**Kick-off: automated sample preparation workstation**

Sequencing and diagnostics laboratories prepare DNA libraries in 96-well plates by hand. They want an enclosed bench-top workstation that pipettes whole plates and moves them between steps unattended. We plan 300 a year.

**Work**
- Fill or empty 96 wells at once, 1 to 200 microlitres each, with disposable tips. Pressing on a full set takes 1,000 N.
- 24 deck positions for ANSI/SLAS plates (127.76 x 85.48 mm, wells at 9 mm). They include magnetic bead separation, tip waste of at least 4 litres, and a bought shaker and temperature module.
- The bought thermal cycler may use two positions. It is 156 wide and 248 deep, with its plate seat 106 above its feet.
- Carry plates of up to 0.5 kg. Neither plate nor head may drop when power fails.
- Position within 0.1 mm. Cross the deck, end to end, in 2.5 s.

**Place**
- Bench space 1,400 wide, 850 deep and 1,250 high; 1,600 high with the door open.
- At most 250 kg.
- 230 V, 2,000 W.

**Safety and cleanliness**
- ISO class 5 air over the plates, and UV decontamination between runs with no UV escaping.
- The front door stays locked while anything moves, and stays wherever it is left.
- Its handle takes 200 N downward.
- A one-litre spill stays on the deck, away from drives and electrics.

**Making it**
We have sheet metal, machining, welding, finishing, electronics and assembly in house. Suppliers cover castings, mouldings, extrusions, plastics, rubber, fasteners, springs, motion components and laboratory modules.

# The design

## The loads behind 96 tips

Pressing on tips sets the structure: 1,000 N upward on the head, 10.4 N a nozzle, with the same force down on a nest. Everything else is light. A plate weighs 5 N.

Stations stand 155 by 110 apart, so nests of 140 by 98 leave gaps of 15 and 12. Six by four need 775 by 330 of travel; I give 850 by 380, and 200 vertically. The arm with its carriage and cable trough is 264 wide, and 850 + 264 = 1,114 fits the 1,122 between the liners.

## Where the axes may stand

| Choice | Alternative | Why it loses |
|---|---|---|
| Travelling column behind the deck, two-beam arm | Bridge on front and rear rails | Stiffer: 0.04 mm over a 600 span against 0.23 mm. But its front rail crosses the loading opening |
| Ball screw for Z | Belt on a 20-tooth pulley | 1,000 N x 15.9 mm = 15.9 N m, against 0.88 N m at the screw |
| Pistons of 3 mm | 2 mm or 4 mm | 2 mm needs 64 mm of stroke for 200 microlitres; 4 mm moves only 0.08 mm for one |
| Stepped stripper | Flat stripper | Before seal drag and springs, 400 N over 96 tips is 4 N each; over 16 at a time it is 25 N |
| Sliding door | Top-hinged door | A 681 high door swings beyond the 850 depth |

Each arm beam is 20 by 80. At the front row it reaches 432 beyond the column: 1,000 x 432³ / (3 x 69,000 x 1.71 million) = 0.23 mm. The column is closed by a back and a web. Front X blocks carry most: 1,000 x 505 / 120 = 4.2 kN a pair, and the head's 27 mm offset brings one block to 4,208 / 2 + 27,000 / 116 / 2 = 2.2 kN. Hence 20 mm rails for X, and 15 mm for Y and Z.

## What each axis needs

| Axis | Need | Drive |
|---|---|---|
| X | 39.3 kg x 3 m/s² = 118 N before friction | 125 N rated, 200 N peak; 125 N takes 0.66 N m through 3:1 and 100 mm a turn; motor 1.2 N m |
| Y | 17.3 kg x 3 m/s² = 52 N | 63 N takes 0.33 N m; same motor |
| Z | 1,000 N | 5 mm lead at 90 %: 0.88 N m; motor 1.5 N m, with brake |
| Pistons | 400 N for seals and stripping | Four screws of 2 mm lead: 0.14 N m before belt losses; motor 0.65 N m |
| Gripper lift | 1.5 kg, 15 N | 50 N rated |
| Jaws | 15 N | Right- and left-hand screw of 1 mm lead |

Motor figures are holding torques, so torque at speed needs testing. Upward thrust on the Z screw passes through a pair of angular-contact bearings onto a shoulder of their block. A heel on the cylinder block carries the tips' force into the slide.

## Ninety-six pistons on one plate

A 3 mm piston displaces 7.07 microlitres a millimetre, so 200 take 28.3 of the 35 mm stroke. All pistons hang by their heads under one plate. The heads have 0.15 mm of play, worth 1.06 microlitres, so every stroke must end from the same side.

Below zero, the plate travels 13 mm further and pushes the stripper to the nozzle ends. The stripper's underside has five steps of 0.4.

## Carrying a plate

Sprung leaves of 12 N/mm, squeezed 1.25 mm, press with 15 N. Holding 4.9 N between two fingers asks a friction coefficient of 0.16, which silicone pads should exceed. Jaw and lift screws are meant to lock themselves. The lift's 1 mm lead on about 5 mm mean diameter needs friction above 1 / (3.14 x 5) = 0.06; the jaws' thinner screw, about 3.5 mm, needs 0.09. A 2 mm lead would lift twice as fast as these 25 mm/s, but needs 0.13, a thin margin.

## A deck that is also a basin

The deck is a 12 mm floor with a 6 mm rim round it and round its openings. About 0.43 m² of free floor holds 2.6 litres. In front of the rim, a ledge 3 mm lower carries the door's sill. The cycler hangs in a cradle through the deck, which brings its seat level with the nests at 317; on the deck it would stand 59 higher. The waste bin lifts out of a closed well that catches its drips.

Nests stand on turned legs, with spigots for location. Eight pillars carry the deck. One nest has 24 magnets, each between four wells.

## Clean air, UV and the door

A fan blows through an H14 filter in the roof. Air leaves through side slots. Roll-up covers and a gasketed column separate the chamber from the X axis. A tinted acrylic pane and a sill behind the door's lower edge block UV.

The 9.9 kg door weighs 97 N. Two friction gas springs hold anything from 2 x (40 - 25) = 30 N to 2 x (40 + 25) = 130 N. A bolt locks it by a spring and is drawn by a solenoid. In a power cut, a 2 mm key takes a screw out of the door and works the bolt's release through the hole, which the screw otherwise closes to UV. An opened door removes drive torque, sets the Z brake and cuts the lamps.

## Making 300 a year

This volume favours sheet, bar and plate without large moulds. Only the 28,800 pistons a year justify heading tools.

| Pieces | Material | Process and its demand |
|---|---|---|
| Base tubes, pads | S235 steel | Sawn, welded; pads milled to one plane afterwards |
| Posts, beams | 6063 aluminium | Extruded, sawn, drilled in jigs |
| Lower panel, filter box | DC01 steel, 2 mm | Laser-cut, bent, powder-coated |
| Cheeks with their bands, roof, floor | 5052 aluminium, 2 mm | Laser-cut; cheeks and bands bent and welded; all but the floor powder-coated |
| Deck, bed, column, arm, nests | 6061 aluminium | Milled, anodised; corners take a cutter |
| Cylinder block | 6061 aluminium | Milled, hard-anodised |
| Pillars, legs | 6061 aluminium | Turned from both ends |
| Nozzles | 303 stainless | Turned from hexagon bar |
| Pistons | 304 stainless | Headed, centreless ground |
| Bin, well | 304 stainless, 1 mm | Laser-cut, bent, welded |
| Door pane | Acrylic, 6 mm | Laser-cut, bent hot |
| Gaskets | Silicone | Laser-cut |

Rails, screws, motors, bearings, belts, supplies, safety parts and laboratory modules are bought.

## Leads across moving axes

Mains and low voltage have separate lanes under the deck. Two drag chains bend on 38 mm, 7.6 times their thickest 5 mm lead. A head board drives the piston, lift and jaw motors, so only power and a data bus cross Z, in a flat cable. This is 250 long between its clamps, which stand 167 apart at the lowest Z position. On the controller board, four vias are to lead the 24 V from its fuse to its plane: each is good for about 2 A, and full load is 4.6 A. The model has only the bare board so far.

## Building and servicing

The base is welded and its pads machined. The X bed, belt and rails follow, then column, deck and modules. The arm comes next with its Y axis. Head and Z unit are built on the bench and screwed to the shoes on the Y blocks. Frame, door and covers come last. For service, two electrical drawers slide forward once the lower panel is off.

## Check against the brief

| Target | Verdict |
|---|---|
| 300 a year | Not shown: processes are chosen for it, but machine and assembly hours must be set against capacity |
| 96 wells, 1 to 200 microlitres | Range met, 247 available; accuracy at 1 to be tested |
| Tips at 1,000 N | To be tested. Head tilt is estimated at 2.7 mrad, 0.17 mm over eight rows. The deck's sag under a nest, between pillars up to 400 apart, is still to be calculated |
| 24 positions, modules | Met: 18 nests, the magnet nest, two places for the cycler and one each for shaker, temperature module and waste |
| 4 litres of waste | Met: 4.7 below the finger slots |
| 0.5 kg plate | To be tested: crossing at 3 m/s² asks friction of 0.17 |
| Nothing drops | To be tested: Z has a brake, but the lift and jaw screws must prove self-locking |
| 0.1 mm | To be tested; one X encoder count is 0.008 mm. But a plate can lie (128.4 - 127.76) / 2 = 0.32 mm off centre in its nest. The buyer must say whether the 0.1 includes this; if so, nests need a spring that pushes plates into a corner |
| 2.5 s crossing | To be tested; 775 / 400 + 0.13 = 2.1 s calculated |
| Bench space | Met: 1,264 x 743 x 1,110, including stop button and handle; 1,398 high when open |
| 250 kg | To be tested: 192 + 9.9 + 22 + 8.1 + 8.2 + 1.0 = 241 kg, which must be weighed with all leads. Cheeks with their bands, roof and floor are 2.9 m² of 2 mm aluminium. Steel would dent later, but adds 2.9 x 2 x (7.85 - 2.7) = 30 kg and misses the limit by 21 |
| 230 V, 2,000 W | Missed by 65 W: full ratings total 1,982 W before supply losses, and 1,232 + 750 / 0.9 = 2,065 W with supplies at 90 %. The controller must keep the axes still while the cycler heats or cools at full power, which would spare most of 350 / 0.9 = 389 W; this interlock isn't in the model yet |
| ISO class 5, no UV outside | To be tested. The 305 square filter covers only part of the plates' 903 by 415, toward the rear, so flow over the outer ones must be worked out first and may ask for a larger filter; so must the UV dose on the deck |
| Door locked, stays put | Locking isn't settled: the bolt is locked by its spring, since one that a spring opens would free the door when power fails, while an axis may still coast. But the controller draws it, and how that waits for axes, shaker and cycler lid to stop must be laid down. Staying put is met: the door's 97 N lie between 30 and 130 N |
| 200 N on handle | To be tested: the screws take 200 x 37 / 7.8 / 4 = 240 N each, but the door's bonded joints are unproven |
| One-litre spill | To be tested: the basin holds 2.6 litres when level, and one litre leaves 3.7 mm of rim against tilt and splashing, where a 3 mm rim would leave 0.7. The door's sill lies 3 mm lower than the rim, or it would strike the stiles of the shut door |

design.py (build123d, millimetres) builds the pieces and their assembly, and ends with product, the parts list, where each made piece names the folder of its shop programs. Its other words: bodies: what moves as one, the first standing still; joins: how the copies of a body hold; joints: a tree, each at 0 in the pose drawn; stops: copies that meet at the end of a range; couples: gears, screws, belts and cables; followers: pushed along until they touch; springs: their two ends; cables: drawn only; order: each copy with the way it comes from, and how far; show: about six seconds of the product at work; slings: cloth or cord fast to two bodies; bends: pressed aside as the other moves; yearly: how many are made in a year; spec: the ratings, loads, sizes and flows of such a product; drives: what moves each axis; tools: tool points with their payload. Part 1 of 5:

FILE: design.py
import functools
import math

from build123d import *


# ---------------------------------------------------------------- cabinet
HALF, FRONT, BACK = 620, -350, 350
UNDER, TOP, CROWN = 40, 948, 30
SHEET, BEND = 2, 2
CHEEK, SEAM = 65, 1.5
INNER = HALF - CHEEK
PANEL = INNER - SEAM
LEDGE_Z, LEDGE_ANGLE = 228, 34
BOX_HALF, BOX_TOP, BOX_LIP = 185, 1110, 20
BOX_Y, BOX_DEPTH = 70, 340
FOOT_X, FOOT_D = 482, 40
DOOR_Z, PANE, DOOR_END = 267, 6, -312
WINDOW_HALF, WINDOW_Z = 458, (338, 808)
HANDLE_HALF, HANDLE_Z, HANDLE_DROOP, HANDLE_SPLAY = 342, 308, 32, 20
HANDLE_T, HANDLE_REACH, HANDLE_BAR, HANDLE_POST = 20, 45, 16, 32
DOOR_BACK = FRONT + PANE + SHEET
DOOR_TRAVEL, GUIDE_Y, STILE_X, STRUT_X = 450, -331, 546.5, 505
STILE_Z, DOOR_BLOCK_Z, DOOR_BAR_Z = (290, 910), (762, 885), 890
ANGLE, ANGLE_T, DOOR_PAD_T, DOOR_PAD_EDGE = 20, 3, 2.5, 12
SILL_W, SILL_H, SILL_Y, STRUT_FOOT_H = 45, 15, DOOR_BACK + 1.5, 14  # the sill stands behind the door's lower edge and stops the UV light
LOCK_X, LOCK_Y, BOLT_D, BOLT_Z, BOLT_STROKE = 440, -308, 8, 33, 11
RELEASE_X, RELEASE_Z, RELEASE_HOLE = 25, 31, 8  # in a power cut a key reaches the lock's release here, once a screw is out of the door
# Shut, the door's bottom rail lies on the buffers of two pins, which hold it against a pull and set the striker to the bolt
PIN_X, PIN_D, PIN_L, PIN_COLLAR, PIN_BUFFER_T, PIN_PLAY, BOTTOM_RAIL_HALF = 385, 8, 17, (14, 3), 2, 1, 490
STRIKER, STRIKER_PLAY = (40, ANGLE - ANGLE_T, 22), 2
STOP_Y, STOP_Z = -200, 420  # on the right cheek

# ---------------------------------------------------------------- frame
TUBE_W, TUBE_H, TUBE_T = 40, 60, 5
BASE_Z = UNDER + SHEET
BASE_TOP, FRAME_TOP = BASE_Z + TUBE_H, TOP - SHEET
POST, POST_X, TIE_T = 40, 584, 8
FRONT_Y, DECK_TUBE_Y, BED_TUBE_Y, REAR_Y = -290, 70, 199, 328
BRACE_X, PAD_W, PAD_H, PAD_STOCK, BED_PAD_HALF = 200, 30, 3, 5, 540  # the pads are milled to one plane after welding
PAD_TOP = BASE_TOP + PAD_H
FRAME_IN, BEAM_Z = POST_X - POST / 2, FRAME_TOP - POST / 2
TIE_Y, TIE_HALF = (FRONT_Y + REAR_Y) / 2, (REAR_Y - FRONT_Y + POST) / 2 - 2
LINER_T, REAR_T = 3, 3
REAR_OUT = BACK - SHEET + REAR_T
TRAY_TOP, TRAY_VENT_Y = BASE_TOP + SHEET, 114
DRAWERS, DRAWER_Y, DRAWER_TOP = {"Left drawer": (-510, -222), "Middle drawer": (-178, 178)}, (FRONT_Y - TUBE_W / 2 - SHEET, 84), TRAY_TOP + 12
INLET_X, INLET_Y, INLET_Z = HALF - SHEET - 0.5, -50, 160
BAY_FAN, BAY_FAN_H, BAY_FAN_HOLES, BAY_FAN_Y, BAY_FAN_Z = 120, 25, 105, -190, 178
LOCKNUT_H, LOCKNUT_ROOM, STEM_L = 8.4, 24, 80
FILTER, FILTER_H, FAN, FAN_H = 305, 64, 180, 60
FAN_Z = TOP + FILTER_H + SHEET
UV_Y, LIGHT_Y, LAMP_HALF, UV_TUBE = (-225, 290), -255, 170, 288

# ---------------------------------------------------------------- deck
DECK_Z, DECK_T, DECK_HALF, DECK_Y = 270, 12, 560, (-321, 226)
DECK_UNDER = DECK_Z - DECK_T
RIM_H, RIM_W, RIM_FRONT, SPLASH_TOP = 6, 8, -283, 300  # the deck is a basin of 2.6 litres, with a rim round it and round each opening
RIM_Z = DECK_Z + RIM_H
SILL_Z = DECK_Z + 3  # lower than the rim, so that the sill clears the door's stiles
SILL_TOP = SILL_Z + SHEET
BOTTOM_RAIL_Z = SILL_TOP + STRUT_FOOT_H + PIN_COLLAR[1] + PIN_BUFFER_T
PILLAR_X, PILLAR_D, PILLAR_THREAD, PILLAR_SPIGOT = (-535, -BRACE_X, BRACE_X, 535), 25, 14, 12
HEAD_X, HEAD_Y = -395, -200
COLUMN_PITCH, ROW_PITCH = 155, 110
PLATE_L, PLATE_W, PLATE_H, PITCH = 127.76, 85.48, 14.35, 9  # ANSI/SLAS 1, 2 and 4 microplate
NEST_L, NEST_W, NEST_T, NEST_SEAT, NEST_Z, NEST_LEGS = 140, 98, 10, 3, 310, 50
POCKET_L, POCKET_W, POCKET_R, LEAD_IN = 128.4, 86.1, 1.6, 1.5  # takes the largest ANSI/SLAS 1 footprint with its tightest corners
SEAT_Z = NEST_Z + NEST_T - NEST_SEAT
SPIGOT_D, SPIGOT_H, LEG_D, LEG_SPIGOT = 10, 2, 16, 1.8
CYCLER_W, CYCLER_Y, CYCLER_Z = 156, (-52, 196), 211
FLUE_W, FLUE_H, FLUE_Y, FLUE_Z, FLUE_GAP = 80, 40, 13, 233, 5  # the duct of the cycler's hot air
DUCT_X, DUCT_Y, DUCT_TOP = (-548, -472), (100, 205), 363
VENT_Z, LOUVRE_Z, BAFFLE_X = 320, 520, DECK_HALF - RIM_W + 0.5  # the chamber's air leaves through liners and cheeks, above baffles that shut off the electrical bay
BIN_L, BIN_W, BIN_T, BIN_TOP, BIN_SHIFT = 200, 98, 1, 325, 30  # holds 4.7 litres below its finger slots
WELL_GAP, WELL_Z, WELL_FLANGE = 2.5, BASE_Z + 2, 14  # the bin stands in a closed well, which is wider than the deck's opening and takes its drips
BIN_Z = WELL_Z + BIN_T

# ---------------------------------------------------------------- X axis
BED_T, BED_Y, BED_HALF = 13, (140, 342), 612
BED_TOP = PAD_TOP + BED_T
SHOULDER, LIP = 2, 3  # the master rail of each axis is pushed against a shoulder, and its blocks against a lip
X_RAIL_Y, X_RAIL_X, X_BLOCK = (185, 305), (-521, 525), 58
X_BELT_Y, X_PULLEY = 245, 580
X_RANGE = (-55, 795)
COLUMN_X, COLUMN_HALF, SIDE_T, COLUMN_Y, BACK_T = -368, 101, 15, (232, 327), 10
CARRIAGE_Z, CARRIAGE_T, CARRIAGE_Y, CHANNEL_H = BED_TOP + 30, 22, (160, 337), 9
WEB_Y, WEB_Z, TOE_Z = 264, (205, 415), (196, 204)  # the web closes the column to a box, below the way of the Z unit
COLUMN_Z = CARRIAGE_Z + CARRIAGE_T
# A roll-up cover on each side of the column closes the slot behind the deck
COVER_BAND_W, COVER_BAND_Z, COVER_BAND_T, CASSETTE, COVER_BAR, REAR_RAIL, GASKET_T = 116, 259, 0.2, 28, (3, 12), (8, 30), 8
COVER_BAND_Y = DECK_Y[1] + 2.5, DECK_Y[1] + 2.5 + COVER_BAND_W
CASSETTE_X, COVER_BAND_AT = FRAME_IN - LINER_T - CASSETTE / 2, sum(COVER_BAND_Y) / 2

# ---------------------------------------------------------------- belt drive of X and Y, along its jack shaft
DRIVE_T, DRIVE_GAP, DRIVE_HALF, DRIVE_Y, CENTRES = 10, 48, 28.5, (-102, 38), 58.5
DRIVE_LID, DRIVE_TOP = DRIVE_T + DRIVE_GAP, 2 * DRIVE_T + DRIVE_GAP
JACK_D, JOURNAL_D, JOURNAL_L, JACK_FLAT, SPACER_D = 10, 8, 7, (28, 46), 10
DRIVE_PILLAR_D, DRIVE_SPIGOT, JACK_SPRING_H = 12, 9, 1  # the pillars' spigots set the lid's bore over the foot's
PULLEY_D, BELT_BACK, BELT_W, BELT_AT = 30.7, 17, 15, 20.5  # 20 teeth HTD 5M, 100 mm a turn
WHEEL_D, PINION_D, REDUCTION_Z = 56.5, 18.3, (44.5, 55.5)  # 60 and 20 teeth HTD 3M
BELT_T = BELT_BACK - PULLEY_D / 2
CLAMP_L, CLAMP_T, CLAMP_HOLES, CLAMP_PITCH = 42, 4, (14, 12), 43  # one plate of eight teeth for each end of a belt
MOTOR_SLIDE, MOTOR_SLACK = 8, 0.6  # the motor slides toward the wheel to take its belt, and back to tension it

# ---------------------------------------------------------------- Y axis
ARM_Z, ARM_T, ARM_FRONT, NOSE_T, NOSE_LIP = (577, 657), 20, -319, 20, 4
ARM_OUT, Y_RAIL_X = COLUMN_HALF + ARM_T, COLUMN_HALF + ARM_T / 2
Y_RAIL_Y, Y_BLOCK_Y, Y_RANGE = (-264, 254), (-207, -133), (-25, 355)
SHOE_Z, SHOE_H, SHOE_W, SHOE_SPAN, SHOE_Y = ARM_Z[1] + 28, 41, 34, (-20, 18), (-236, -100)
Y_BELT_Z, Y_DRIVE_Y, Y_IDLER_Y, Y_CLAMP_Y = SHOE_Z + SHOE_H + BELT_BACK, 310.5, -287.5, -170
TROUGH_X, TROUGH_Z, TROUGH_W = -ARM_OUT - DRIVE_T, 776, 34

# ---------------------------------------------------------------- Z axis, about the middle of the nozzles
SLIDE_Y, SLIDE_T, Z_BASE_Y, Z_BASE_T, Z_BASE_HALF = 60, 12, 100, 23, 50
Z_BASE_Z, GROOVE_HALF, GROOVE_Y = (422, 795), 24, 106
Z_RAIL_X, Z_RAIL_Z, Z_BLOCK_Z, Z_RANGE = 40, (438, 788), (586, 666), (-115, 85)
BALL_Y, BALL_LEAD, HOUSING_HALF = 88, 5, 22
NUT_HOUSING_Z, THRUST_Z, Z_MOTOR_Z = (545, 582), (730, 756), 805
THRUST_CAP_T, THRUST_GAP = 6, 0.4  # the cap bears on the outer rings, clear of its block
THRUST_SPACER = 12, 8.1, THRUST_Z[1] - THRUST_Z[0] - 2 * JOURNAL_L
THRUST_NUT_D, THRUST_NUT_FLATS, THRUST_NUT_H = 16, 14, 6.5
BALL_END_D, BALL_END_Z = 6, (764, 778)  # beyond its thread the screw steps down, so that the locknut passes over its end
SHOE_X = [COLUMN_X - HEAD_X + s * Y_RAIL_X for s in (-1, 1)]

# ---------------------------------------------------------------- pipetting head
TIP_Z, STRIPPER_Z, STRIPPER_T = 444, 455, 5
STRIPPER_STEP, STRIPPER_STEPS = 0.4, 5  # its underside rises in steps from the middle, so that the tips break loose 16 at a time
STRIPPER_EDGE = STRIPPER_Z + STRIPPER_STEP * STRIPPER_STEPS
BLOCK_X, BLOCK_Y, BLOCK_Z = 62, 39, (463, 525)
HEEL_HALF, HEEL_Z = 24, 476  # the heel takes the tips' 1000 N into the slide
NOZZLE_D, NOZZLE_TIP, NOZZLE_CONE = 5.2, 4.6, 10
NOZZLE_BORE, NOZZLE_HEX, NOZZLE_FLATS, NOZZLE_NECK, NOZZLE_RELIEF, NOZZLE_THREAD = 1.6, 6, 3, 3, 1.5, 6
PISTON_D, PISTON_L, PISTON_HEAD, PISTON_HEAD_T = 3, 69, 4.5, 1.5  # 7.07 microlitres a millimetre
STROKE, EJECT, PISTON_LEAD = 35, STRIPPER_EDGE - TIP_Z, 2  # the stripper goes down to the ends of the nozzles
HEAD_PLATE_T, HEAD_TOP_Z, HEAD_PILLAR_THREAD = 10, 611, 11.5
FLOOR_TOP, ROOF_TOP = BLOCK_Z[1] + HEAD_PLATE_T, HEAD_TOP_Z + HEAD_PLATE_T
RETAINER_Z, PUSHER_Z, PUSHER_T = 549, 553, 12
ROD_D, ROD_HEAD, ROD_HEAD_T, ROD_THREAD, SPRING_Z = 5, 7.6, 14, 6, 507
ROD_L, ROD_END_D, ROD_END_L = RETAINER_Z - STRIPPER_Z - STRIPPER_T, 4.8, 9
PISTON_NUT_D, PISTON_NUT_FLANGE, PISTON_NUT_HOLES = 14, (27, 18), 21  # ball nut 0802
GT_D, GT_T, PUMP_MOTOR_Z = 14.8, 0.8, 648  # 24 teeth GT2
ROLLER_D, ROLLER_Y, ROLLER_HUB, ROLLER_SLIDE, NUT_POCKET = 13, 48.9, 17, 2, 3.5  # a roller on the back of each belt tensions it
WAVE_H = 2  # a wave spring under each lower bearing keeps the screw against its upper one
COVER_T, COVER_HALF, COVER_Z = 1.5, 64, 495
HOOD_HALF, HOOD_EAVE, HOOD_TOP = 55, 770, 810
MAIN_BOARD, MAIN_BOARD_AT, BOARD_T, BOARD_EDGE, BOARD_GAP = (160, 100), (90, -249), 1.6, 5, 6
HOOD_PILLAR = 20
HEAD_BOARD, HEAD_BOARD_Y, HEAD_BOARD_Z = (90, 110), HOOD_PILLAR + BOARD_T - SLIDE_Y, 713

# ---------------------------------------------------------------- gripper
LIFT_X, LIFT_Y, LIFT_TRAVEL, LIFT_LEAD = 97, 25, 90, 1
LIFT_BAR_Y, LIFT_BLOCK_Z, LUG_Z, WING_Z = (36, 47), 666, (710, 720), (550, 750)
GRIP_X, GRIP_Y, GRIP_Z, GRIP_WALL, GRIP_ROOF = (72, 123), 66, (488, 546), 4, 538
JAW_RAIL_X, JAW_SCREW_X, JAW_Y, JAW_W, JAW_Z, JAW_TRAVEL, JAW_LEAD = 108, 86, 44.5, 27, (505.5, 528), 13.5, 1
JAW_X, JAW_STEP, JAW_SCREW_Z, TANG_W, TANG_Z = (97, 119), 516, 520, 8, 469
FINGER_T, FINGER_X, FINGER_TIP, FINGER_Z, FINGER_TOP, FINGER_HOLES, PAD_T = 5, (101, 115), -16, (455, 468), 487, (474, 483), 1
FINGER_Y = JAW_Y + JAW_W / 2
# A bowed leaf on each finger presses with a pad on either side of the plate's middle: 12 N a millimetre
LEAF_T, LEAF_W, LEAF_Z, LEAF_SEAT, LEAF_KNEE, LEAF_HALF, LEAF_RISE, PAD_L = 0.8, 8, 460, 10, 33, 46, 3.2, 11
GRIP_SQUEEZE = 1.25  # of each leaf, for 15 N
GRIP_AT = 38  # a plate is gripped with its middle here, its end just under the jaws, so that the gripper stays within its own station

# ---------------------------------------------------------------- ways of the harness
CHAIN_R, CHAIN_H, CHAIN_ROOM, CHAIN_WALL, CHAIN_INSIDE = 38, 15, 10.3, 3.25, {"X": 40, "Y": 25}  # the radius is 7.6 times the thickest lead in a chain
LINK_L, LINK_TONGUE, LINK_T, LINK_HOLES = 14, 22, 4, 7
X_CHAIN_Y, X_CHAIN_Z = 110.5, TRAY_TOP + 2 * CHAIN_R + CHAIN_H + SHEET
Y_CHAIN_X, Y_CHAIN_Z = COLUMN_X + TROUGH_X + TROUGH_W / 2, TROUGH_Z + COVER_T + 2 * CHAIN_R + CHAIN_H + SHEET
RIBBON, RIBBON_X, RIBBON_Y, RIBBON_CLAMP_T, RIBBON_HOLES = (10, 2), (61, 103), 87, 4, 7.5  # a flat cable rolls between carriage and head, on 10 times its thickness
SADDLE, CLIP, HOLDER_WALL, HOLDER_W, EAR, EAR_T = (24, 18), (10, 10), 2, 10, 10, 3  # the windows of the two kinds of cable holder
SADDLE_H, CLIP_H, CLIP_EAR = HOLDER_WALL + SADDLE[1] / 2, HOLDER_WALL + CLIP[1] / 2, CLIP[0] / 2 + HOLDER_WALL + EAR / 2
MAINS_Y, SIGNAL_Y, LANE_Z = -118, -75, DECK_UNDER - SADDLE_H  # two lanes under the deck keep 230 V and low voltage apart
CHAIN_LANE_X, MOTOR_LANE_X, BED_LANE_X, COLUMN_LANE_X, RISER_X, ROOF_LANE_Z = 100, 515, -547, 48, POST_X + CLIP_EAR, BEAM_Z + CLIP_EAR
MAST_T, MAST_W, MAST_Z, MAST_REACH = 5, 40, (610, 900), -95  # the mast carries the leads over the Y drive
MAST_Y, MAST_LANE_Z = COLUMN_Y[1] - MAST_T, MAST_Z[1] - SADDLE[0] / 2 - HOLDER_WALL

# ---------------------------------------------------------------- patterns and places of the hidden parts
PX, NX, PY, NY, UP, DOWN = (1, 0, 0), (-1, 0, 0), (0, 1, 0), (0, -1, 0), (0, 0, 1), (0, 0, -1)
SIDES = (-1, 1)
FIT = 0.02  # reamed and bored holes lie this far under size to press a dowel or bearing, and over size to slip on a dowel
CUT = Mode.SUBTRACT
FROM_BASE = (Align.CENTER, Align.CENTER, Align.MIN)


def grid(xs, ys, zs):
    """Every point with one of these x, y and z."""
    xs, ys, zs = (v if isinstance(v, (tuple, list, range)) else [v] for v in (xs, ys, zs))
    return [(x, y, z) for x in xs for y in ys for z in zs]


def both(half, *middles):
    return [m + s * half for m in middles or [0] for s in SIDES]


def grown(span, by):
    return span[0] - by, span[1] + by


def spaced(count, pitch, middle=0):
    return [middle + (k - (count - 1) / 2) * pitch for k in range(count)]


def at_height(points, z):
    return [(x, y, z) for x, y, _ in points]


def wells(z):
    return grid(spaced(12, PITCH), spaced(8, PITCH), z)


def station(column, row):
    return HEAD_X + column * COLUMN_PITCH, HEAD_Y + row * ROW_PITCH


def facing(at, z_dir, x_dir):
    return Location(Plane(at, x_dir=x_dir, z_dir=z_dir))


CYCLER_AT, HEATER_AT, SHAKER_AT, MAGNET_AT, WASTE_AT = station(2, 2), station(4, 0), station(3, 2), station(3, 1), station(5, 0)
NESTS = [station(c, r) for c in range(6) for r in range(4) if station(c, r) not in (CYCLER_AT, station(2, 3), HEATER_AT, SHAKER_AT, WASTE_AT)]
OPEN_NESTS = [place for place in NESTS if place != MAGNET_AT]
PLATES = [station(3, 3), station(4, 3), station(5, 3), station(1, 0)]
MAGNETS = grid(spaced(6, 2 * PITCH), spaced(4, 2 * PITCH), 0)
MAGNET_D, MAGNET_H, MAGNET_SUNK = 6, 12, 5  # posts that stand up between the wells and draw the beads to their walls
LEAD_SCREWS = grid(both(38), both(46.5), 0)  # with the rollers, spaced for belts of 248
ROLLERS = grid(0, both(ROLLER_Y), ROOF_TOP)
RODS = grid(both(57), both(25), 0)
HEAD_PILLARS = grid(both(56), -54, FLOOR_TOP)
PUMP_SPACERS = grid(both(32), both(12), ROOF_TOP)
DRIVE_PILLARS = grid(both(22), grown(DRIVE_Y, -7), DRIVE_T)
PILLARS = grid(PILLAR_X, (FRONT_Y, DECK_TUBE_Y), PAD_TOP)
BRACES = {"Long brace": [(FRONT_Y, DECK_TUBE_Y)], "Short brace": [(DECK_TUBE_Y, BED_TUBE_Y), (BED_TUBE_Y, REAR_Y)]}  # between these tubes
BIN_X, BIN_Y = both(BIN_L / 2, WASTE_AT[0] + BIN_SHIFT), both(BIN_W / 2, WASTE_AT[1])
WELL_X, WELL_Y = (grown(span, WELL_GAP + BIN_T) for span in (BIN_X, BIN_Y))
CYCLER_BAY = both(CYCLER_W / 2, CYCLER_AT[0]), [CYCLER_AT[1] + y for y in CYCLER_Y]
FEET = grid(both(FOOT_X), (FRONT_Y, REAR_Y), 0)
BED_DOWELS = grid(both(348), REAR_Y, BED_TOP)
DOWEL_SLOT = 9, 6 + 2 * FIT  # the second of two dowels far apart lies in a slot along their line
COLUMN_DOWELS = grid(both(COLUMN_HALF - SIDE_T / 2), (188, 293), COLUMN_Z)
ARM_DOWELS = grid(COLUMN_HALF, 279, (592, 640))
WING_DOWELS = grid(SHOE_X, Z_BASE_Y, SHOE_Z + SHOE_H / 2)
HEAD_DOWELS = grid(both(52), SLIDE_Y, [z + HEAD_PLATE_T / 2 for z in (BLOCK_Z[1], HEAD_TOP_Z)])
BLOCK_DOWELS = grid(both(56.5), 0, BLOCK_Z[1])
STOP_PINS = grid(both(22), 24, PUSHER_Z + PUSHER_T + STROKE)
X_BUFFERS = grid((X_RAIL_X[0] - 7, X_RAIL_X[1] + 7), X_RAIL_Y[1], BED_TOP)
Y_BUFFERS = grid(Y_RAIL_X, (Y_RAIL_Y[0] - 7, Y_RAIL_Y[1] + 7), ARM_Z[1])
Z_BUFFERS = grid(Z_RAIL_X, Z_BASE_Y, Z_RAIL_Z[0] - 7)
TOP_BUFFER = (-38, SLIDE_Y + SLIDE_T / 2, Z_BASE_Z[1])
Y_FOOT_X = -7.5, 19.5
Y_DRIVE_DOWELS, Y_IDLER_DOWELS = grid(Y_FOOT_X, 126, 0), grid(-3, (97, 155), 0)
CABLE_HOLES = {"heater": (HEATER_AT[0], HEATER_AT[1] - 62), "shaker": (SHAKER_AT[0] + 135, SHAKER_AT[1] - 30), "door": (535, -245)}  # none is over a drawer
GLAND_D, GLAND_PITCH, GLAND_H, BOSS_HALF = 16, 1.5, 25, 13  # each hole rises through a boss to the rim's height, and is potted with silicone above its gland
GROMMET_D, FAN_HOLE, HOOD_HOLE, SENSOR_WAY = 18, (172, 226), (35, 782), (46, 0)  # ways of the leads
LAMP_HOLES = [(FRONT_Y + 34, 932), (REAR_Y - 34, 932)]

WORLD = Pos(0, 0, 0)
COLUMN, HEAD = Pos(COLUMN_X, 0, 0), Pos(HEAD_X, HEAD_Y, 0)
X_DRIVE, X_IDLER = Pos(X_PULLEY, X_BELT_Y, BED_TOP), Pos(-X_PULLEY, X_BELT_Y, BED_TOP)
Y_DRIVE, Y_IDLER = (COLUMN * facing((-ARM_OUT - DRIVE_T, y, Y_BELT_Z), PX, NY) for y in (Y_DRIVE_Y, Y_IDLER_Y))
DRIVES = [X_DRIVE, Y_DRIVE]
BELT_DOWELS = [datum * Pos(p) for datum, points in ((Y_DRIVE, Y_DRIVE_DOWELS), (Y_IDLER, Y_IDLER_DOWELS)) for p in points]
X_CLAMP = COLUMN * facing((0, X_BELT_Y - BELT_BACK, BED_TOP + BELT_AT), PY, PX)
Y_CLAMP = COLUMN * facing((BELT_AT - DRIVE_T - ARM_OUT, Y_CLAMP_Y, SHOE_Z + SHOE_H), UP, PY)
CLAMPS = [middle * Pos(x, 0, 0) for middle in (X_CLAMP, Y_CLAMP) for x in both(CLAMP_PITCH / 2)]
HANDLE = Pos(0, FRONT, HANDLE_Z) * Rot(HANDLE_DROOP, 0, 0)
Z_MOTOR = HEAD * facing((0, BALL_Y, Z_MOTOR_Z), UP, NY)
THRUST_NUT = HEAD * Pos(0, BALL_Y, THRUST_Z[1])
JAWS = [HEAD * Pos(0, s * JAW_Y, 0) for s in SIDES]
LEAVES = [HEAD * facing((GRIP_AT, s * FINGER_Y, LEAF_Z), UP, (-s, 0, 0)) for s in SIDES]
SENSOR_RISE = 15  # brings the X and Y sensors within reach of their carriages
SENSORS = {
    "x": ("frame", facing((-505, 273, BED_TOP + SENSOR_RISE), UP, NX)),
    "y": ("column", COLUMN * facing((-Y_RAIL_X, Y_RAIL_Y[1] + 15, ARM_Z[1] + SENSOR_RISE), UP, PY)),
    "z": ("carriage", HEAD * facing((38, 75, Z_BASE_Z[1]), DOWN, PX)),
    "pistons": ("head", HEAD * facing((0, -26, HEAD_TOP_Z), DOWN, PX)),
    "lift": ("head", HEAD * facing((LIFT_X, 45, WING_Z[1]), DOWN, PX)),
    "jaws": ("gripper", HEAD * facing((82, -JAW_Y, GRIP_ROOF), DOWN, PY)),
    "plate": ("gripper", HEAD * facing((78, 0, GRIP_ROOF), DOWN, PY)),
    "bin": ("frame", facing((BIN_X[1] + 7, WASTE_AT[1], RIM_Z), UP, NY)),
}
# Where each lead plugs into its board
MAIN_SOCKETS = {**{name: (x, -42) for name, x in zip(("power", "drives", "cycler", "modules", "relay", "ballast", "lock", "host"), spaced(8, 17.5))},
                **{name: (x, 42) for name, x in zip(("head", "x home", "y home", "z home", "fan", "light", "bay fan", "door"), spaced(8, 17.5))}, "bin": (70, 4)}
HEAD_SOCKETS = {**{name: (x, 48) for name, x in zip(("bus", "encoder", "piston home"), spaced(3, 21))},
                **{name: (x, -48) for name, x in zip(("lift home", "jaw home", "plate"), spaced(3, 21))},
                **{name: (38, y) for name, y in zip(("jaw motor", "lift motor", "piston motor"), spaced(3, 26))}}
# Units on the drawers and the tray: length, width, height, and where each stands
UNITS = {
    "Cycler supply": ((250, 150, 85), [Pos(-366, -217, DRAWER_TOP)]),
    "Motor supply": ((215, 115, 50), [Pos(0, -112, DRAWER_TOP)]),
    "Low-voltage supply": ((199, 98, 38), [Pos(-45, 22, DRAWER_TOP), Pos(380, 0, TRAY_TOP)]),
    "Stepper drive": ((34, 100, 75), [Pos(x, -45, DRAWER_TOP) for x in (-465, -400, -335)]),
    "Safety relay": ((68, 90, 90), [Pos(-40, -249, DRAWER_TOP)]),
    "Contactor": ((45, 75, 85), [Pos(-130, -249, DRAWER_TOP)]),
    "Lamp ballast": ((40, 100, 28), [Pos(-265, -45, DRAWER_TOP)]),
    "Mains terminals": ((90, 45, 40), [Pos(400, -100, TRAY_TOP)]),
}
# Cable holders, by what they are screwed to: the body, and the place of each window
SADDLES_X, FRONT_LANE_Y, REAR_LANE_Y = spaced(8, 140), FRONT_Y + POST / 2, REAR_Y - POST / 2
SADDLES = {
    "deck": ("frame", [facing(p, DOWN, PY) for p in grid(SADDLES_X, (MAINS_Y, SIGNAL_Y), DECK_UNDER)] + [facing(p, DOWN, NX) for p in grid(CHAIN_LANE_X, (-25, 30), DECK_UNDER)]),
    "carriage": ("column", [COLUMN * facing((COLUMN_LANE_X, 250, COLUMN_Z), UP, NX)]),
    "back": ("column", [COLUMN * facing(p, NY, NX) for p in grid(COLUMN_LANE_X, COLUMN_Y[1], spaced(3, 120, 450))]),
    "mast": ("column", [COLUMN * facing(p, NY, NX) for p in grid(COLUMN_LANE_X, MAST_Y, (700, 835))] + [COLUMN * facing(p, NY, DOWN) for p in grid((0, -75), MAST_Y, MAST_LANE_Z)]),
}
CLIPS = {
    "deck": ("frame", [facing(p, DOWN, NX) for p in grid(MOTOR_LANE_X, (-10, 110), DECK_UNDER)]),
    "side tube": ("frame", [facing(p, UP, NX) for p in grid(CLIP_EAR - POST_X, (-30, 90), BASE_TOP)]),
    "bed": ("frame", [facing(p, UP, PX) for p in grid(BED_LANE_X, (195, 290), BED_TOP)]),
    "posts": ("frame", [facing(p, way, NX) for y, way in ((FRONT_LANE_Y, PY), (REAR_LANE_Y, NY)) for p in grid(RISER_X, y, spaced(4, 165, 595))]),
    "beams": ("frame", [facing(p, way, DOWN) for y, way in ((FRONT_LANE_Y, PY), (REAR_LANE_Y, NY)) for p in grid(spaced(3, 120, 360), y, ROOF_LANE_Z)]),
    "z motor plate": ("carriage", [HEAD * facing((55, 120, Z_MOTOR_Z), UP, NY)]),
}
ROOF_CLIP = facing((190, 281, FRAME_TOP), DOWN, PX)
CHAIN_ENDS = {  # the sheet that each end link is screwed to: its body and thickness, and the link's place
    "Electrical tray": ("frame", SHEET, Pos(LINK_L, X_CHAIN_Y, TRAY_TOP)),
    "X chain bracket": ("column", SHEET, COLUMN * facing((-10, X_CHAIN_Y, X_CHAIN_Z - SHEET), DOWN, PX)),
    "Chain trough": ("column", COVER_T, facing((Y_CHAIN_X, 79, TROUGH_Z + COVER_T), UP, PY)),
    "Y chain bracket": ("carriage", SHEET, facing((Y_CHAIN_X, HEAD_Y + 78, Y_CHAIN_Z - SHEET), DOWN, PY)),
}
LINKS = [place for _, _, place in CHAIN_ENDS.values()]
RIBBON_CLAMPS = [HEAD * facing((x, RIBBON_Y, z), PX, PY) for x, z in zip(RIBBON_X, (Z_MOTOR_Z - 5, WING_Z[1] + 3))]
CASSETTES = [facing((s * CASSETTE_X, COVER_BAND_AT, COVER_BAND_Z - CASSETTE / 2), UP, (s, 0, 0)) for s in SIDES]
COVER_BARS = [COLUMN * facing((s * COLUMN_HALF, COVER_BAND_AT, COVER_BAND_Z + COVER_BAND_T), UP, (s, 0, 0)) for s in SIDES]
BAFFLES = [Pos(0, 0, 2 * RIM_Z + COVER_T) * Rot(0, 180, 0), WORLD]
BAFFLE_HOLES = grid(RISER_X, (MAINS_Y, SIGNAL_Y), RIM_Z + COVER_T)
# Profile rails: width, height, screw, depth of its counterbore; block: width, length, height over the rail's foot, gap under it, holes across and along, thread and its depth
GUIDES = {20: ((20, 17.5, 5, 8.5), (44, 77.5, 30, 4.6, 32, 36, 5, 6)), 15: ((15, 15, 4, 5.3), (34, 61.4, 28, 4.3, 26, 26, 4, 5)),
          12: ((12, 8, 3, 4.5), (27, 45.4, 13, 3, 20, 20, 3, 3.5)), 9: ((9, 6.5, 3, 3.5), (20, 29, 10, 2, 15, 10, 3, 3))}
RAIL_BORES = {20: (6, 9.5), 15: (4.5, 7.5), 12: (3.4, 6), 9: (3.4, 6)}  # hole and counterbore; those of the X rails are the HGR20's
# Size, length and holes of each rail, about its middle
X_RAIL = 20, X_RAIL_X[1] - X_RAIL_X[0], tuple(spaced(18, 60))
Y_RAIL = 15, Y_RAIL_Y[1] - Y_RAIL_Y[0], tuple(spaced(9, 60))
Z_RAIL = 15, Z_RAIL_Z[1] - Z_RAIL_Z[0], tuple(spaced(6, 60))
LIFT_RAIL = 12, 145, tuple(spaced(6, 25))
JAW_RAIL = 9, 120, (-50, -10, 10, 50)
DOOR_RAIL = 9, STILE_Z[1] - STILE_Z[0], tuple(spaced(8, 80))
X_RAILS = [Pos(sum(X_RAIL_X) / 2, y, BED_TOP) for y in X_RAIL_Y]
X_BLOCKS = [COLUMN * Pos(p) for p in grid(both(X_BLOCK), X_RAIL_Y, BED_TOP)]
Y_RAILS = [COLUMN * facing((x, sum(Y_RAIL_Y) / 2, ARM_Z[1]), UP, PY) for x in both(Y_RAIL_X)]
Y_BLOCKS = [COLUMN * facing(p, UP, PY) for p in grid(both(Y_RAIL_X), Y_BLOCK_Y, ARM_Z[1])]
Z_RAILS = [HEAD * facing((x, Z_BASE_Y, sum(Z_RAIL_Z) / 2), NY, UP) for x in both(Z_RAIL_X)]
Z_BLOCKS = [HEAD * facing(p, NY, UP) for p in grid(both(Z_RAIL_X), Z_BASE_Y, Z_BLOCK_Z)]
LIFT_RAILS, LIFT_BLOCKS = ([HEAD * facing((LIFT_X, SLIDE_Y, z), NY, UP)] for z in (623, LIFT_BLOCK_Z))
JAW_RAILS = [HEAD * facing((JAW_RAIL_X, 0, GRIP_ROOF), DOWN, PY)]
JAW_BLOCKS = [jaw * facing((JAW_RAIL_X, 0, GRIP_ROOF), DOWN, PY) for jaw in JAWS]
DOOR_RAILS = [facing((s * STILE_X, GUIDE_Y, sum(STILE_Z) / 2), (s, 0, 0), UP) for s in SIDES]
DOOR_BLOCKS = [facing((s * STILE_X, GUIDE_Y, z), (s, 0, 0), UP) for s in SIDES for z in DOOR_BLOCK_Z]
DOOR_PAD_Z = sum(DOOR_BLOCK_Z) / 2
DOOR_PADS = [Pos(0, 0, 2 * DOOR_PAD_Z) * Rot(0, 180, 0), WORLD]

# ---------------------------------------------------------------- screws
# Thread: pitch, clearance hole, counterbore, cap head, key
METRIC = {2: (0.4, 2.4, 4.4, 3.8, 1.5), 2.5: (0.45, 2.9, 5.5, 4.5, 2), 3: (0.5, 3.4, 6.5, 5.5, 2.5), 4: (0.7, 4.5, 8, 7, 3), 5: (0.8, 5.5, 9.5, 8.5, 4),
          6: (1, 6.6, 11, 10, 5), 8: (1.25, 9, 14, 13, 6), 10: (1.5, 11, 18, 16, 8)}
CAP, BUTTON, SUNK, GRUB = "Cap screw", "Button screw", "Countersunk screw", "Set screw"
STANDARD = {CAP: "ISO4762", BUTTON: "ISO7380", SUNK: "ISO10642", GRUB: "ISO4026"}
FASTENERS = []


class Screws:
    """Screws of one size: the way they point, the thickness they clamp, where their heads bear, and how deep they are counterbored.
    at: the datum of the seats, or several if the pattern repeats; on: the body that each of these belongs to."""

    def __init__(self, kind, d, length, way, grip, seats, sunk=0, at=WORLD, on="frame"):
        self.kind, self.d, self.length, self.grip, self.sunk = kind, d, length, grip, sunk
        self.name = f"{kind} M{d:g}x{length:g}"
        datums = at if isinstance(at, list) else [at]
        self.bodies = on if isinstance(on, list) else [on] * len(datums)
        heads = [Location(Plane(p, z_dir=-Vector(way))) for p in seats]
        self.sets = [[datum * head for head in heads] for datum in datums]
        self.places = [place for places in self.sets for place in places]
        first = sum(len(s.places) for s in FASTENERS if s.name == self.name) + 1
        self.copies = [[f"{self.name}-{first + k * len(heads) + i}" for i in range(len(heads))] for k in range(len(datums))]
        FASTENERS.append(self)


def rail_screws(rail, length, places, on):
    size, _, holes = rail
    _, height, d, sunk = GUIDES[size][0]
    return Screws(CAP, d, length, DOWN, height - sunk, grid(holes, 0, height - sunk), at=places, on=on)


def block_screws(size, length, grip, places, on, sunk=0):
    _, _, height, _, across, along, d, _ = GUIDES[size][1]
    return Screws(CAP, d, length, DOWN, grip, grid(both(along / 2), both(across / 2), height + grip), sunk, places, on)


def board_holes(size, z):
    return grid(both(size[0] / 2 - BOARD_EDGE), both(size[1] / 2 - BOARD_EDGE), z)


def ears(size):
    return grid(both(size[0] / 2 + 6), 0, 2)


def stands_on(place):
    return next((name for name, (left, right) in DRAWERS.items() if left < place.position.X < right), "Electrical tray")


MAIN_BOARD_PLACE = Pos(*MAIN_BOARD_AT, DRAWER_TOP + BOARD_GAP)
HEAD_BOARD_PLACE = HEAD * facing((0, HEAD_BOARD_Y, HEAD_BOARD_Z), NY, PX)
HOOD_PILLAR_PLACE = HEAD_BOARD_PLACE * Pos(board_holes(HEAD_BOARD, BOARD_T)[-1])
INLET, HOST = (facing((INLET_X, INLET_Y + y, INLET_Z), PX, PY) for y in (-38, 42))
STOP = facing((HALF, STOP_Y, STOP_Z), PX, PY)
BAY_FAN_PLACE = facing((SHEET - HALF, BAY_FAN_Y, BAY_FAN_Z), PX, PY)
DOOR_SWITCH = Pos(LOCK_X, LOCK_Y, SILL_TOP)
LAMPS = [facing((0, y, FRAME_TOP), DOWN, PX) for y in (*UV_Y, LIGHT_Y)]
STRUTS = [Pos(x, GUIDE_Y, SILL_TOP) for x in both(STRUT_X)]
PIN_FEET = [Pos(x, GUIDE_Y, SILL_TOP) for x in both(PIN_X)]
STRIKER_PLACE = Pos(LOCK_X, GUIDE_Y, BOTTOM_RAIL_Z + ANGLE_T)
MODULES = [Pos(*HEATER_AT, DECK_Z), Pos(*SHAKER_AT, DECK_Z)]
CYCLER = Pos(*CYCLER_AT, CYCLER_Z)
MOTORS = [drive * Pos(0, -CENTRES, DRIVE_TOP) for drive in DRIVES]
PUMP_MOTOR, LIFT_MOTOR = HEAD * Pos(0, 0, PUMP_MOTOR_Z), HEAD * Pos(LIFT_X, LIFT_Y, WING_Z[1] + 6)
JAW_MOTOR = HEAD * facing((JAW_SCREW_X, GRIP_Y, JAW_SCREW_Z), PY, PX)
PUMP_PULLEYS = [HEAD * Pos(x, y, ROOF_TOP + 1) if y < 0 else HEAD * facing((x, y, ROOF_TOP + 17), DOWN, PX) for x, y, _ in LEAD_SCREWS]
PUMP_BODIES = [f"piston screw {k + 1}" for k in range(len(LEAD_SCREWS))]
ROLLER_BODIES = ["front roller", "rear roller"]

# Frame and cabinet; all of these screws are hidden from the front
POST_FEET = Screws(CAP, 8, 20, UP, TUBE_T, grid(both(POST_X), (FRONT_Y, REAR_Y), BASE_TOP - TUBE_T))
BEAM_ENDS = [Screws(SUNK, 8, 70, (-s, 0, 0), POST + TIE_T, grid(s * (FRAME_IN + POST + TIE_T), (FRONT_Y, REAR_Y), BEAM_Z)) for s in SIDES]
FLOOR_SCREWS = Screws(BUTTON, 4, 8, UP, SHEET, grid(spaced(4, 280), (FRONT_Y + 12, BED_TUBE_Y, REAR_Y), UNDER))
APRON_FOOT = Screws(BUTTON, 4, 8, UP, SHEET, grid(spaced(4, 280), FRONT_Y - 12, UNDER))
APRON_TOP = Screws(CAP, 4, 25, DOWN, SILL_TOP - DECK_UNDER, grid(spaced(4, 240), -313, SILL_TOP))
REAR_SCREWS = Screws(BUTTON, 4, 8, NY, REAR_T, grid(spaced(4, 280), REAR_OUT, (BASE_Z + TUBE_H / 2, BEAM_Z)) + grid(both(POST_X - 9), REAR_OUT, (200, 480, 760)))
ROOF_SCREWS = Screws(BUTTON, 4, 8, DOWN, SHEET, grid(spaced(5, 250), (FRONT_Y, REAR_Y), TOP))
LINER_SCREWS = [Screws(BUTTON, 4, 8, (s, 0, 0), LINER_T, grid(s * (FRAME_IN - LINER_T), (FRONT_Y, REAR_Y), (300, 520, 880))) for s in SIDES]
CHEEK_UNDER = Screws(BUTTON, 4, 8, UP, SHEET, grid(both(POST_X), (-200, 20, 240), UNDER))
CHEEK_BEHIND = Screws(BUTTON, 4, 8, NY, SHEET, grid(both(POST_X + 9), BACK, (200, 480, 760)))
CHEEK_ABOVE = Screws(BUTTON, 4, 8, DOWN, SHEET, grid(both(FRAME_IN + POST + TIE_T / 2), both(220, TIE_Y), TOP))
BOX_SCREWS = Screws(BUTTON, 4, 6, DOWN, SHEET, grid(both(BOX_HALF + 12), spaced(3, 140, BOX_Y), TOP + SHEET))
FILTER_SCREWS = Screws(CAP, 4, 70, DOWN, FILTER_H + SHEET, grid(both(FILTER / 2 + 5), both(120, BOX_Y), FAN_Z))
FAN_SCREWS = Screws(CAP, 4, 80, DOWN, FAN_H + 12, grid(both(76), both(76, BOX_Y), FAN_Z + FAN_H + 12))
INLET_FOOT = Screws(BUTTON, 4, 8, DOWN, SHEET, grid(POST_X - 4, both(55, INLET_Y), TRAY_TOP))
INLET_SCREWS = Screws(BUTTON, 3, 6, DOWN, 2, grid(0, both(36), 2), at=INLET)
HOST_SCREWS = Screws(BUTTON, 3, 6, DOWN, 2, grid(0, both(19), 2), at=HOST)
BAY_FAN_SCREWS = Screws(BUTTON, 4, 35, UP, SHEET + BAY_FAN_H, grid(both(BAY_FAN_HOLES / 2), both(BAY_FAN_HOLES / 2), -SHEET), at=BAY_FAN_PLACE)
TRAY_SCREWS = Screws(BUTTON, 4, 8, DOWN, SHEET, grid(spaced(3, 380), (FRONT_Y, DECK_TUBE_Y), TRAY_TOP))
DRAWER_SCREWS = {name: Screws(BUTTON, 4, 8, PY, SHEET, grid(both(100, sum(xs) / 2), DRAWER_Y[0], BASE_TOP - 15)) for name, xs in DRAWERS.items()}
UNIT_SCREWS = {sheet: [Screws(BUTTON, 4, 6, DOWN, 2, ears(size), at=place) for size, places in UNITS.values() for place in places if stands_on(place) == sheet] for sheet in (*DRAWERS, "Electrical tray")}
EARTH_SCREW = Screws(BUTTON, 4, 8, UP, 1, [(535, -200, DECK_UNDER - 1)])
MAIN_BOARD_SCREWS = Screws(BUTTON, 3, 6, DOWN, BOARD_T, board_holes(MAIN_BOARD, BOARD_T), at=MAIN_BOARD_PLACE)
# Door, from behind
HANDLE_FEET = grid(both(324), DOOR_BACK, HANDLE_Z - 4)
HANDLE_SCREWS = Screws(CAP, 5, 20, NY, PANE + SHEET + ANGLE_T, [(x + s * 6.5, y + ANGLE_T, z) for x, y, z in HANDLE_FEET for s in SIDES], on="door")
STRIKER_SCREWS = Screws(BUTTON, 4, 10, UP, ANGLE_T, grid(both(14), 0, -ANGLE_T), at=STRIKER_PLACE, on="door")
RELEASE_SCREW = Screws(BUTTON, 3, 6, PY, SHEET, [(LOCK_X + RELEASE_X, FRONT + PANE, SILL_TOP + RELEASE_Z)], on="door")  # from the front; it closes the way to the lock's release
DOOR_RAIL_SCREWS = rail_screws(DOOR_RAIL, 6, DOOR_RAILS, "door")
DOOR_BLOCK_SCREWS = block_screws(9, 5, DOOR_PAD_T, DOOR_BLOCKS, "frame")
DOOR_PAD_SCREWS = Screws(BUTTON, 4, 8, PY, DOOR_PAD_T, grid(both(POST_X), FRONT_Y - POST / 2 - DOOR_PAD_T, both(45, DOOR_PAD_Z)))
STRUT_SCREWS = Screws(CAP, 4, 25, DOWN, STRUT_FOOT_H + SHEET, grid(0, (17, 27), STRUT_FOOT_H), at=STRUTS + PIN_FEET)

SWITCH_SCREWS = Screws(CAP, 4, 25, DOWN, 16, grid(both(22), 0, 16 - SHEET), 30, DOOR_SWITCH)
# Deck; the screws that pass through its basin go in with sealant
PILLAR_FEET = Screws(CAP, 6, 16, UP, TUBE_T + PAD_H - LEG_SPIGOT, [(x, y, BASE_TOP - TUBE_T) for x, y, _ in PILLARS])
DECK_SCREWS = Screws(CAP, 6, 16, DOWN, 5.5 - LEG_SPIGOT, [(x, y, DECK_UNDER + 5.5) for x, y, _ in PILLARS], 6.5 + RIM_H)
NEST_PLACES = [Pos(x, y, NEST_Z) for x, y in NESTS]
NEST_SCREWS = Screws(SUNK, 4, 55, DOWN, SEAT_Z - DECK_Z + SPIGOT_H, grid(both(NEST_LEGS), 0, NEST_T - NEST_SEAT), at=NEST_PLACES)
MODULE_SCREWS = Screws(CAP, 4, 20, UP, DECK_T, grid(both(NEST_LEGS), 0, -DECK_T), at=MODULES)
CRADLE_SCREWS = Screws(CAP, 4, 12, DOWN, 7.5, grid(both(CYCLER_W / 2 + 14, CYCLER_AT[0]), (-20, 120, 185), DECK_UNDER + 7.5), 4.5)
CYCLER_SCREWS = Screws(BUTTON, 4, 8, UP, SHEET, grid(both(55), (-30, 170), -SHEET), at=CYCLER)
DUCT_SCREWS = Screws(BUTTON, 4, 8, DOWN, COVER_T, grid(both(22, sum(DUCT_X) / 2), (DUCT_Y[0] - 10, DUCT_Y[1] + 10), RIM_Z + COVER_T))
FLUE_SCREWS = Screws(CAP, 4, 12, UP, SHEET + FLUE_GAP, grid((-480, -240), FLUE_Y, DECK_UNDER - FLUE_GAP - SHEET))
WELL_SCREWS = Screws(BUTTON, 4, 6, UP, BIN_T, grid(spaced(3, 90, sum(WELL_X) / 2), grown(WELL_Y, WELL_FLANGE - 6), DECK_UNDER - BIN_T))
SPLASH_SCREWS = Screws(BUTTON, 3, 8, NY, COVER_T, grid(spaced(5, 272), DECK_Y[1] + COVER_T, DECK_UNDER + DECK_T / 2))
BAFFLE_SCREWS = Screws(BUTTON, 3, 6, DOWN, COVER_T, grid(both(DECK_HALF - RIM_W / 2), spaced(4, 150, -20), RIM_Z + COVER_T))
# Covers of the X axis
CASSETTE_SCREWS = Screws(BUTTON, 4, 10, NX, LINER_T, grid(CASSETTE / 2 + LINER_T, both(16), 0), at=CASSETTES)
COVER_BAR_SCREWS = Screws(BUTTON, 4, 8, NX, COVER_BAR[0], grid(COVER_BAR[0], both(30), COVER_BAR[1] / 2), at=COVER_BARS, on="column")
REAR_RAIL_SCREWS = Screws(BUTTON, 4, 10, NY, REAR_T, grid(spaced(5, 250), REAR_OUT, COVER_BAND_Z - REAR_RAIL[1] / 2))
SHELF_SCREWS = Screws(BUTTON, 4, 8, PY, COVER_T, grid(both(50), WEB_Y - COVER_T, COVER_BAND_Z + 12), at=COLUMN, on="column")
# Harness
SADDLE_SCREWS, CLIP_SCREWS = ({key: Screws(BUTTON, 4, 8, DOWN, EAR_T, [(width / 2 + HOLDER_WALL + EAR / 2, 0, EAR_T)], at=places, on=body) for key, (body, places) in holders.items()}
                              for (width, _), holders in ((SADDLE, SADDLES), (CLIP, CLIPS)))
LINK_SCREWS = {sheet: Screws(BUTTON, 3, 6, UP, t, grid(LINK_HOLES, both(LINK_HOLES), -t), at=place, on=body) for sheet, (body, t, place) in CHAIN_ENDS.items()}
MAST_SCREWS = Screws(CAP, 4, 14, PY, MAST_T, grid(COLUMN_LANE_X - 16, MAST_Y, (MAST_Z[0] + 10, ARM_Z[1] - 10)), at=COLUMN, on="column")
RIBBON_SCREWS = Screws(CAP, 2.5, 10, DOWN, RIBBON_CLAMP_T, grid(both(RIBBON_HOLES), 0, RIBBON_CLAMP_T), at=RIBBON_CLAMPS, on=["carriage", "head"])
# X axis and column
BED_SCREWS = Screws(CAP, 5, 16, DOWN, BED_TOP - 5.5 - BASE_TOP, grid(spaced(10, 116), (BED_TUBE_Y + 5, REAR_Y), BED_TOP - 5.5), 5.5)
X_RAIL_SCREWS = rail_screws(X_RAIL, 16, X_RAILS, "frame")
X_BLOCK_SCREWS = block_screws(20, 20, 14.5, X_BLOCKS, "column", CARRIAGE_T - 14.5)
X_FOOT_SCREWS = Screws(CAP, 5, 16, DOWN, DRIVE_T, grid(both(18), (-40, -76), DRIVE_T), at=X_DRIVE)
X_IDLER_SCREWS = Screws(CAP, 5, 16, DOWN, DRIVE_T, grid(0, both(28), DRIVE_T), at=X_IDLER)
BELT_BLOCK_SCREWS = Screws(CAP, 5, 16, DOWN, CARRIAGE_T - CHANNEL_H - 5.5, grid(both(CLAMP_PITCH / 2), X_BELT_Y - BELT_BACK - 5, COLUMN_Z - 5.5), 5.5, COLUMN, "column")
SIDE_SCREWS = Screws(CAP, 6, 30, UP, CARRIAGE_T - 6.5, grid(both(COLUMN_HALF - SIDE_T / 2), (177, 199, 270, 316), CARRIAGE_Z + 6.5), 6.5, COLUMN, "column")
WEB_SCREWS = [Screws(CAP, 5, 25, (-s, 0, 0), SIDE_T, grid(s * COLUMN_HALF, WEB_Y + BACK_T / 2, spaced(4, 60, sum(WEB_Z) / 2)), at=COLUMN, on="column") for s in SIDES]
BACK_SCREWS = Screws(CAP, 5, 16, NY, 4.5, grid(both(COLUMN_HALF - SIDE_T / 2), COLUMN_Y[1] + 4.5, spaced(5, 104, 408)), 5.5, COLUMN, "column")
X_CHAIN_SCREWS = Screws(BUTTON, 4, 10, PY, SHEET, grid(both(14), CARRIAGE_Y[0] - SHEET, CARRIAGE_Z + 8), at=COLUMN, on="column")
# Both belt drives
DRIVE_BODIES = ["frame", "column"]
DRIVE_SCREWS = Screws(CAP, 5, 65, DOWN, DRIVE_TOP - 2.5 - DRIVE_T + SPIGOT_H, at_height(DRIVE_PILLARS, DRIVE_TOP - 2.5), 2.5, DRIVES, DRIVE_BODIES)
NEMA23 = grid(both(23.57), both(23.57), 5)  # NEMA 23 flange
MOTOR_SCREWS = Screws(CAP, 4, 12, DOWN, 5, NEMA23, at=[*MOTORS, Z_MOTOR], on=[*DRIVE_BODIES, "carriage"])
JACK_GRUBS = Screws(GRUB, 4, 6, NX, 0, grid(JACK_D / 2 + 5.5, 0, (33.5, 41)), at=DRIVES, on=["x jack", "y jack"])
PINION_GRUBS = Screws(GRUB, 4, 5, NX, 0, [(8.5, 0, -7.5)], at=MOTORS, on=["x rotor", "y rotor"])
IDLER_HUB = 21
X_AXLE = Screws(CAP, 5, 30, DOWN, IDLER_HUB, [(0, 0, DRIVE_T + IDLER_HUB)], at=X_IDLER)
Y_AXLE = Screws(CAP, 5, 35, UP, IDLER_HUB + 4.5, [(0, 0, 5.5)], at=Y_IDLER, on="column")
CLAMP_SCREWS = Screws(CAP, 4, 14, DOWN, BELT_T + CLAMP_T, grid(both(CLAMP_HOLES[0]), both(CLAMP_HOLES[1]), BELT_T + CLAMP_T), at=CLAMPS, on=["column"] * 2 + ["carriage"] * 2)
# Arm
ARM_SCREWS = [Screws(CAP, 8, 25, (-s, 0, 0), 11.5, grid(s * (COLUMN_HALF + 11.5), (248, 310), (592, 640)), 8.5, COLUMN, "column") for s in SIDES]
NOSE_SCREWS = [Screws(CAP, 5, 25, (-s, 0, 0), 14.5, grid(s * (COLUMN_HALF + 14.5), ARM_FRONT + 12, (597, 637)), 5.5, COLUMN, "column") for s in SIDES]
Y_RAIL_SCREWS = rail_screws(Y_RAIL, 20, Y_RAILS, "column")
Y_BLOCK_SCREWS = block_screws(15, 40, 36, Y_BLOCKS, "carriage", SHOE_H - 36)
Y_FOOT_SCREWS = Screws(CAP, 5, 16, UP, 4.5, grid(Y_FOOT_X, (115, 137), 5.5), 5.5, Y_DRIVE, "column")
Y_IDLER_SCREWS = Screws(CAP, 5, 16, UP, 4.5, grid(-3, (113, 139), 5.5), 5.5, Y_IDLER, "column")
TROUGH_SCREWS = Screws(BUTTON, 4, 10, PX, COVER_T, grid(TROUGH_X - COVER_T, (Y_IDLER_Y + 6, Y_DRIVE_Y - 18), TROUGH_Z + 16), at=COLUMN, on="column")
# Z unit
WING_SCREWS = Screws(CAP, 6, 30, NY, Z_BASE_T - 6.5, grid(SHOE_X, Z_BASE_Y + Z_BASE_T - 6.5, both(11, SHOE_Z + SHOE_H / 2)), 6.5, HEAD, "carriage")
Z_RAIL_SCREWS = rail_screws(Z_RAIL, 20, Z_RAILS, "carriage")
Z_BLOCK_SCREWS = block_screws(15, 12, 7.5, Z_BLOCKS, "head", 4.5)
THRUST_SCREWS = Screws(CAP, 5, 25, NY, Z_BASE_Y + Z_BASE_T - GROOVE_Y, grid(both(16.5), Z_BASE_Y + Z_BASE_T, both(7, sum(THRUST_Z) / 2)), at=HEAD, on="carriage")
THRUST_CAP_SCREWS = Screws(CAP, 3, 12, UP, THRUST_CAP_T, grid(both(16.5), BALL_Y, THRUST_Z[0] - THRUST_CAP_T), at=HEAD, on="carriage")
Z_PLATE_SCREWS = Screws(CAP, 5, 20, DOWN, 10, grid(both(42), Z_BASE_Y + Z_BASE_T / 2, Z_MOTOR_Z), at=HEAD, on="carriage")
Y_CHAIN_SCREWS = Screws(BUTTON, 4, 8, PX, SHEET, grid(-Z_BASE_HALF - SHEET, Z_BASE_Y + Z_BASE_T / 2, (755, 771)), at=HEAD, on="carriage")
COUPLING_GRUBS = Screws(GRUB, 4, 8, NX, 0, [(10.5, 0, -34), (11.5, 0, -18)], at=Z_MOTOR, on="z screw")
THRUST_NUT_GRUB = Screws(GRUB, 3, 4, NX, 0, [(THRUST_NUT_D / 2, 0, THRUST_NUT_H / 2)], at=THRUST_NUT, on="z screw")  # bears on the thread through the nut's brass pad
BALL_NUT_SCREWS = Screws(CAP, 4, 16, DOWN, 10, grid(both(14), both(8, BALL_Y), NUT_HOUSING_Z[1] + 10), at=HEAD, on="head")
HOUSING_SCREWS = Screws(CAP, 5, 16, PY, 6.5, grid(both(17), SLIDE_Y + 5.5, (551, 563)), 5.5, HEAD, "head")
# Head
HEAD_SCREWS = Screws(CAP, 5, 16, NY, 6.5, grid(both(14), SLIDE_Y + 6.5, [HEEL_Z + 10] + [z + HEAD_PLATE_T / 2 for z in (BLOCK_Z[1], HEAD_TOP_Z)]), 5.5, HEAD, "head")
SEAL_SCREWS = Screws(CAP, 4, 14, DOWN, 5.5, grid(both(56.5), both(14), BLOCK_Z[1] + 5.5), 4.5, HEAD, "head")
STRIPPER_SCREWS = Screws(BUTTON, 3, 8, UP, STRIPPER_Z + STRIPPER_T - STRIPPER_EDGE, [(x, y, STRIPPER_EDGE) for x, y, _ in RODS], at=HEAD, on="stripper")
RETAINER_SCREWS = Screws(CAP, 3, 12, DOWN, 8.5, grid(both(56), both(12), PUSHER_Z + 8.5) + grid(both(18), both(36.5), PUSHER_Z + 8.5), 3.5, HEAD, "pistons")
LEAD_NUT_SCREWS = Screws(CAP, 3, 10, DOWN, 4, grid(both(PISTON_NUT_HOLES / 2), 0, PUSHER_Z + PUSHER_T + 4), at=[HEAD * Pos(p) for p in LEAD_SCREWS], on="pistons")
PILLAR_UNDER = Screws(CAP, 4, 20, UP, HEAD_PLATE_T, [(x, y, BLOCK_Z[1]) for x, y, _ in HEAD_PILLARS], at=HEAD, on="head")
PILLAR_ABOVE = Screws(CAP, 4, 14, DOWN, 5.5, [(x, y, HEAD_TOP_Z + 5.5) for x, y, _ in HEAD_PILLARS], 4.5, HEAD, "head")
PUMP_GRUBS = Screws(GRUB, 3, 4, NX, 0, [(6, 0, 12.5)], at=PUMP_PULLEYS, on=PUMP_BODIES)
PUMP_MOTOR_GRUB = Screws(GRUB, 3, 4, NX, 0, [(6, 0, -6.5)], at=PUMP_MOTOR, on="piston rotor")
ROLLER_AXLES = Screws(CAP, 4, 30, DOWN, ROLLER_HUB + HEAD_PLATE_T - NUT_POCKET, [(x, y, z + ROLLER_HUB) for x, y, z in ROLLERS], at=HEAD, on="head")
NEMA17 = grid(both(15.5), both(15.5), -SHEET)  # NEMA 17 flange
PUMP_MOTOR_SCREWS = Screws(CAP, 3, 6, UP, SHEET, NEMA17, at=PUMP_MOTOR, on="head")
BRACKET_SCREWS = Screws(CAP, 3, 35, DOWN, PUMP_MOTOR_Z - ROOF_TOP, [(x, y, PUMP_MOTOR_Z) for x, y, _ in PUMP_SPACERS], at=HEAD, on="head")
HEAD_BOARD_SCREWS = Screws(BUTTON, 3, 6, DOWN, BOARD_T, board_holes(HEAD_BOARD, BOARD_T)[:-1], at=HEAD_BOARD_PLACE, on="head")
COVER_SCREWS = Screws(BUTTON, 3, 8, PY, COVER_T, grid(both(22), -SLIDE_Y - COVER_T, [z + HEAD_PLATE_T / 2 for z in (BLOCK_Z[1], HEAD_TOP_Z)]), at=HEAD, on="head")
HOOD_SCREWS = [Screws(BUTTON, 3, 6, (-s, 0, 0), COVER_T, grid(s * HOOD_HALF, both(14), PUMP_MOTOR_Z + 16), at=HEAD, on="head") for s in SIDES]
HOOD_FRONT_SCREW = Screws(BUTTON, 3, 6, DOWN, COVER_T, [(0, 0, HOOD_PILLAR + COVER_T)], at=HOOD_PILLAR_PLACE, on="head")
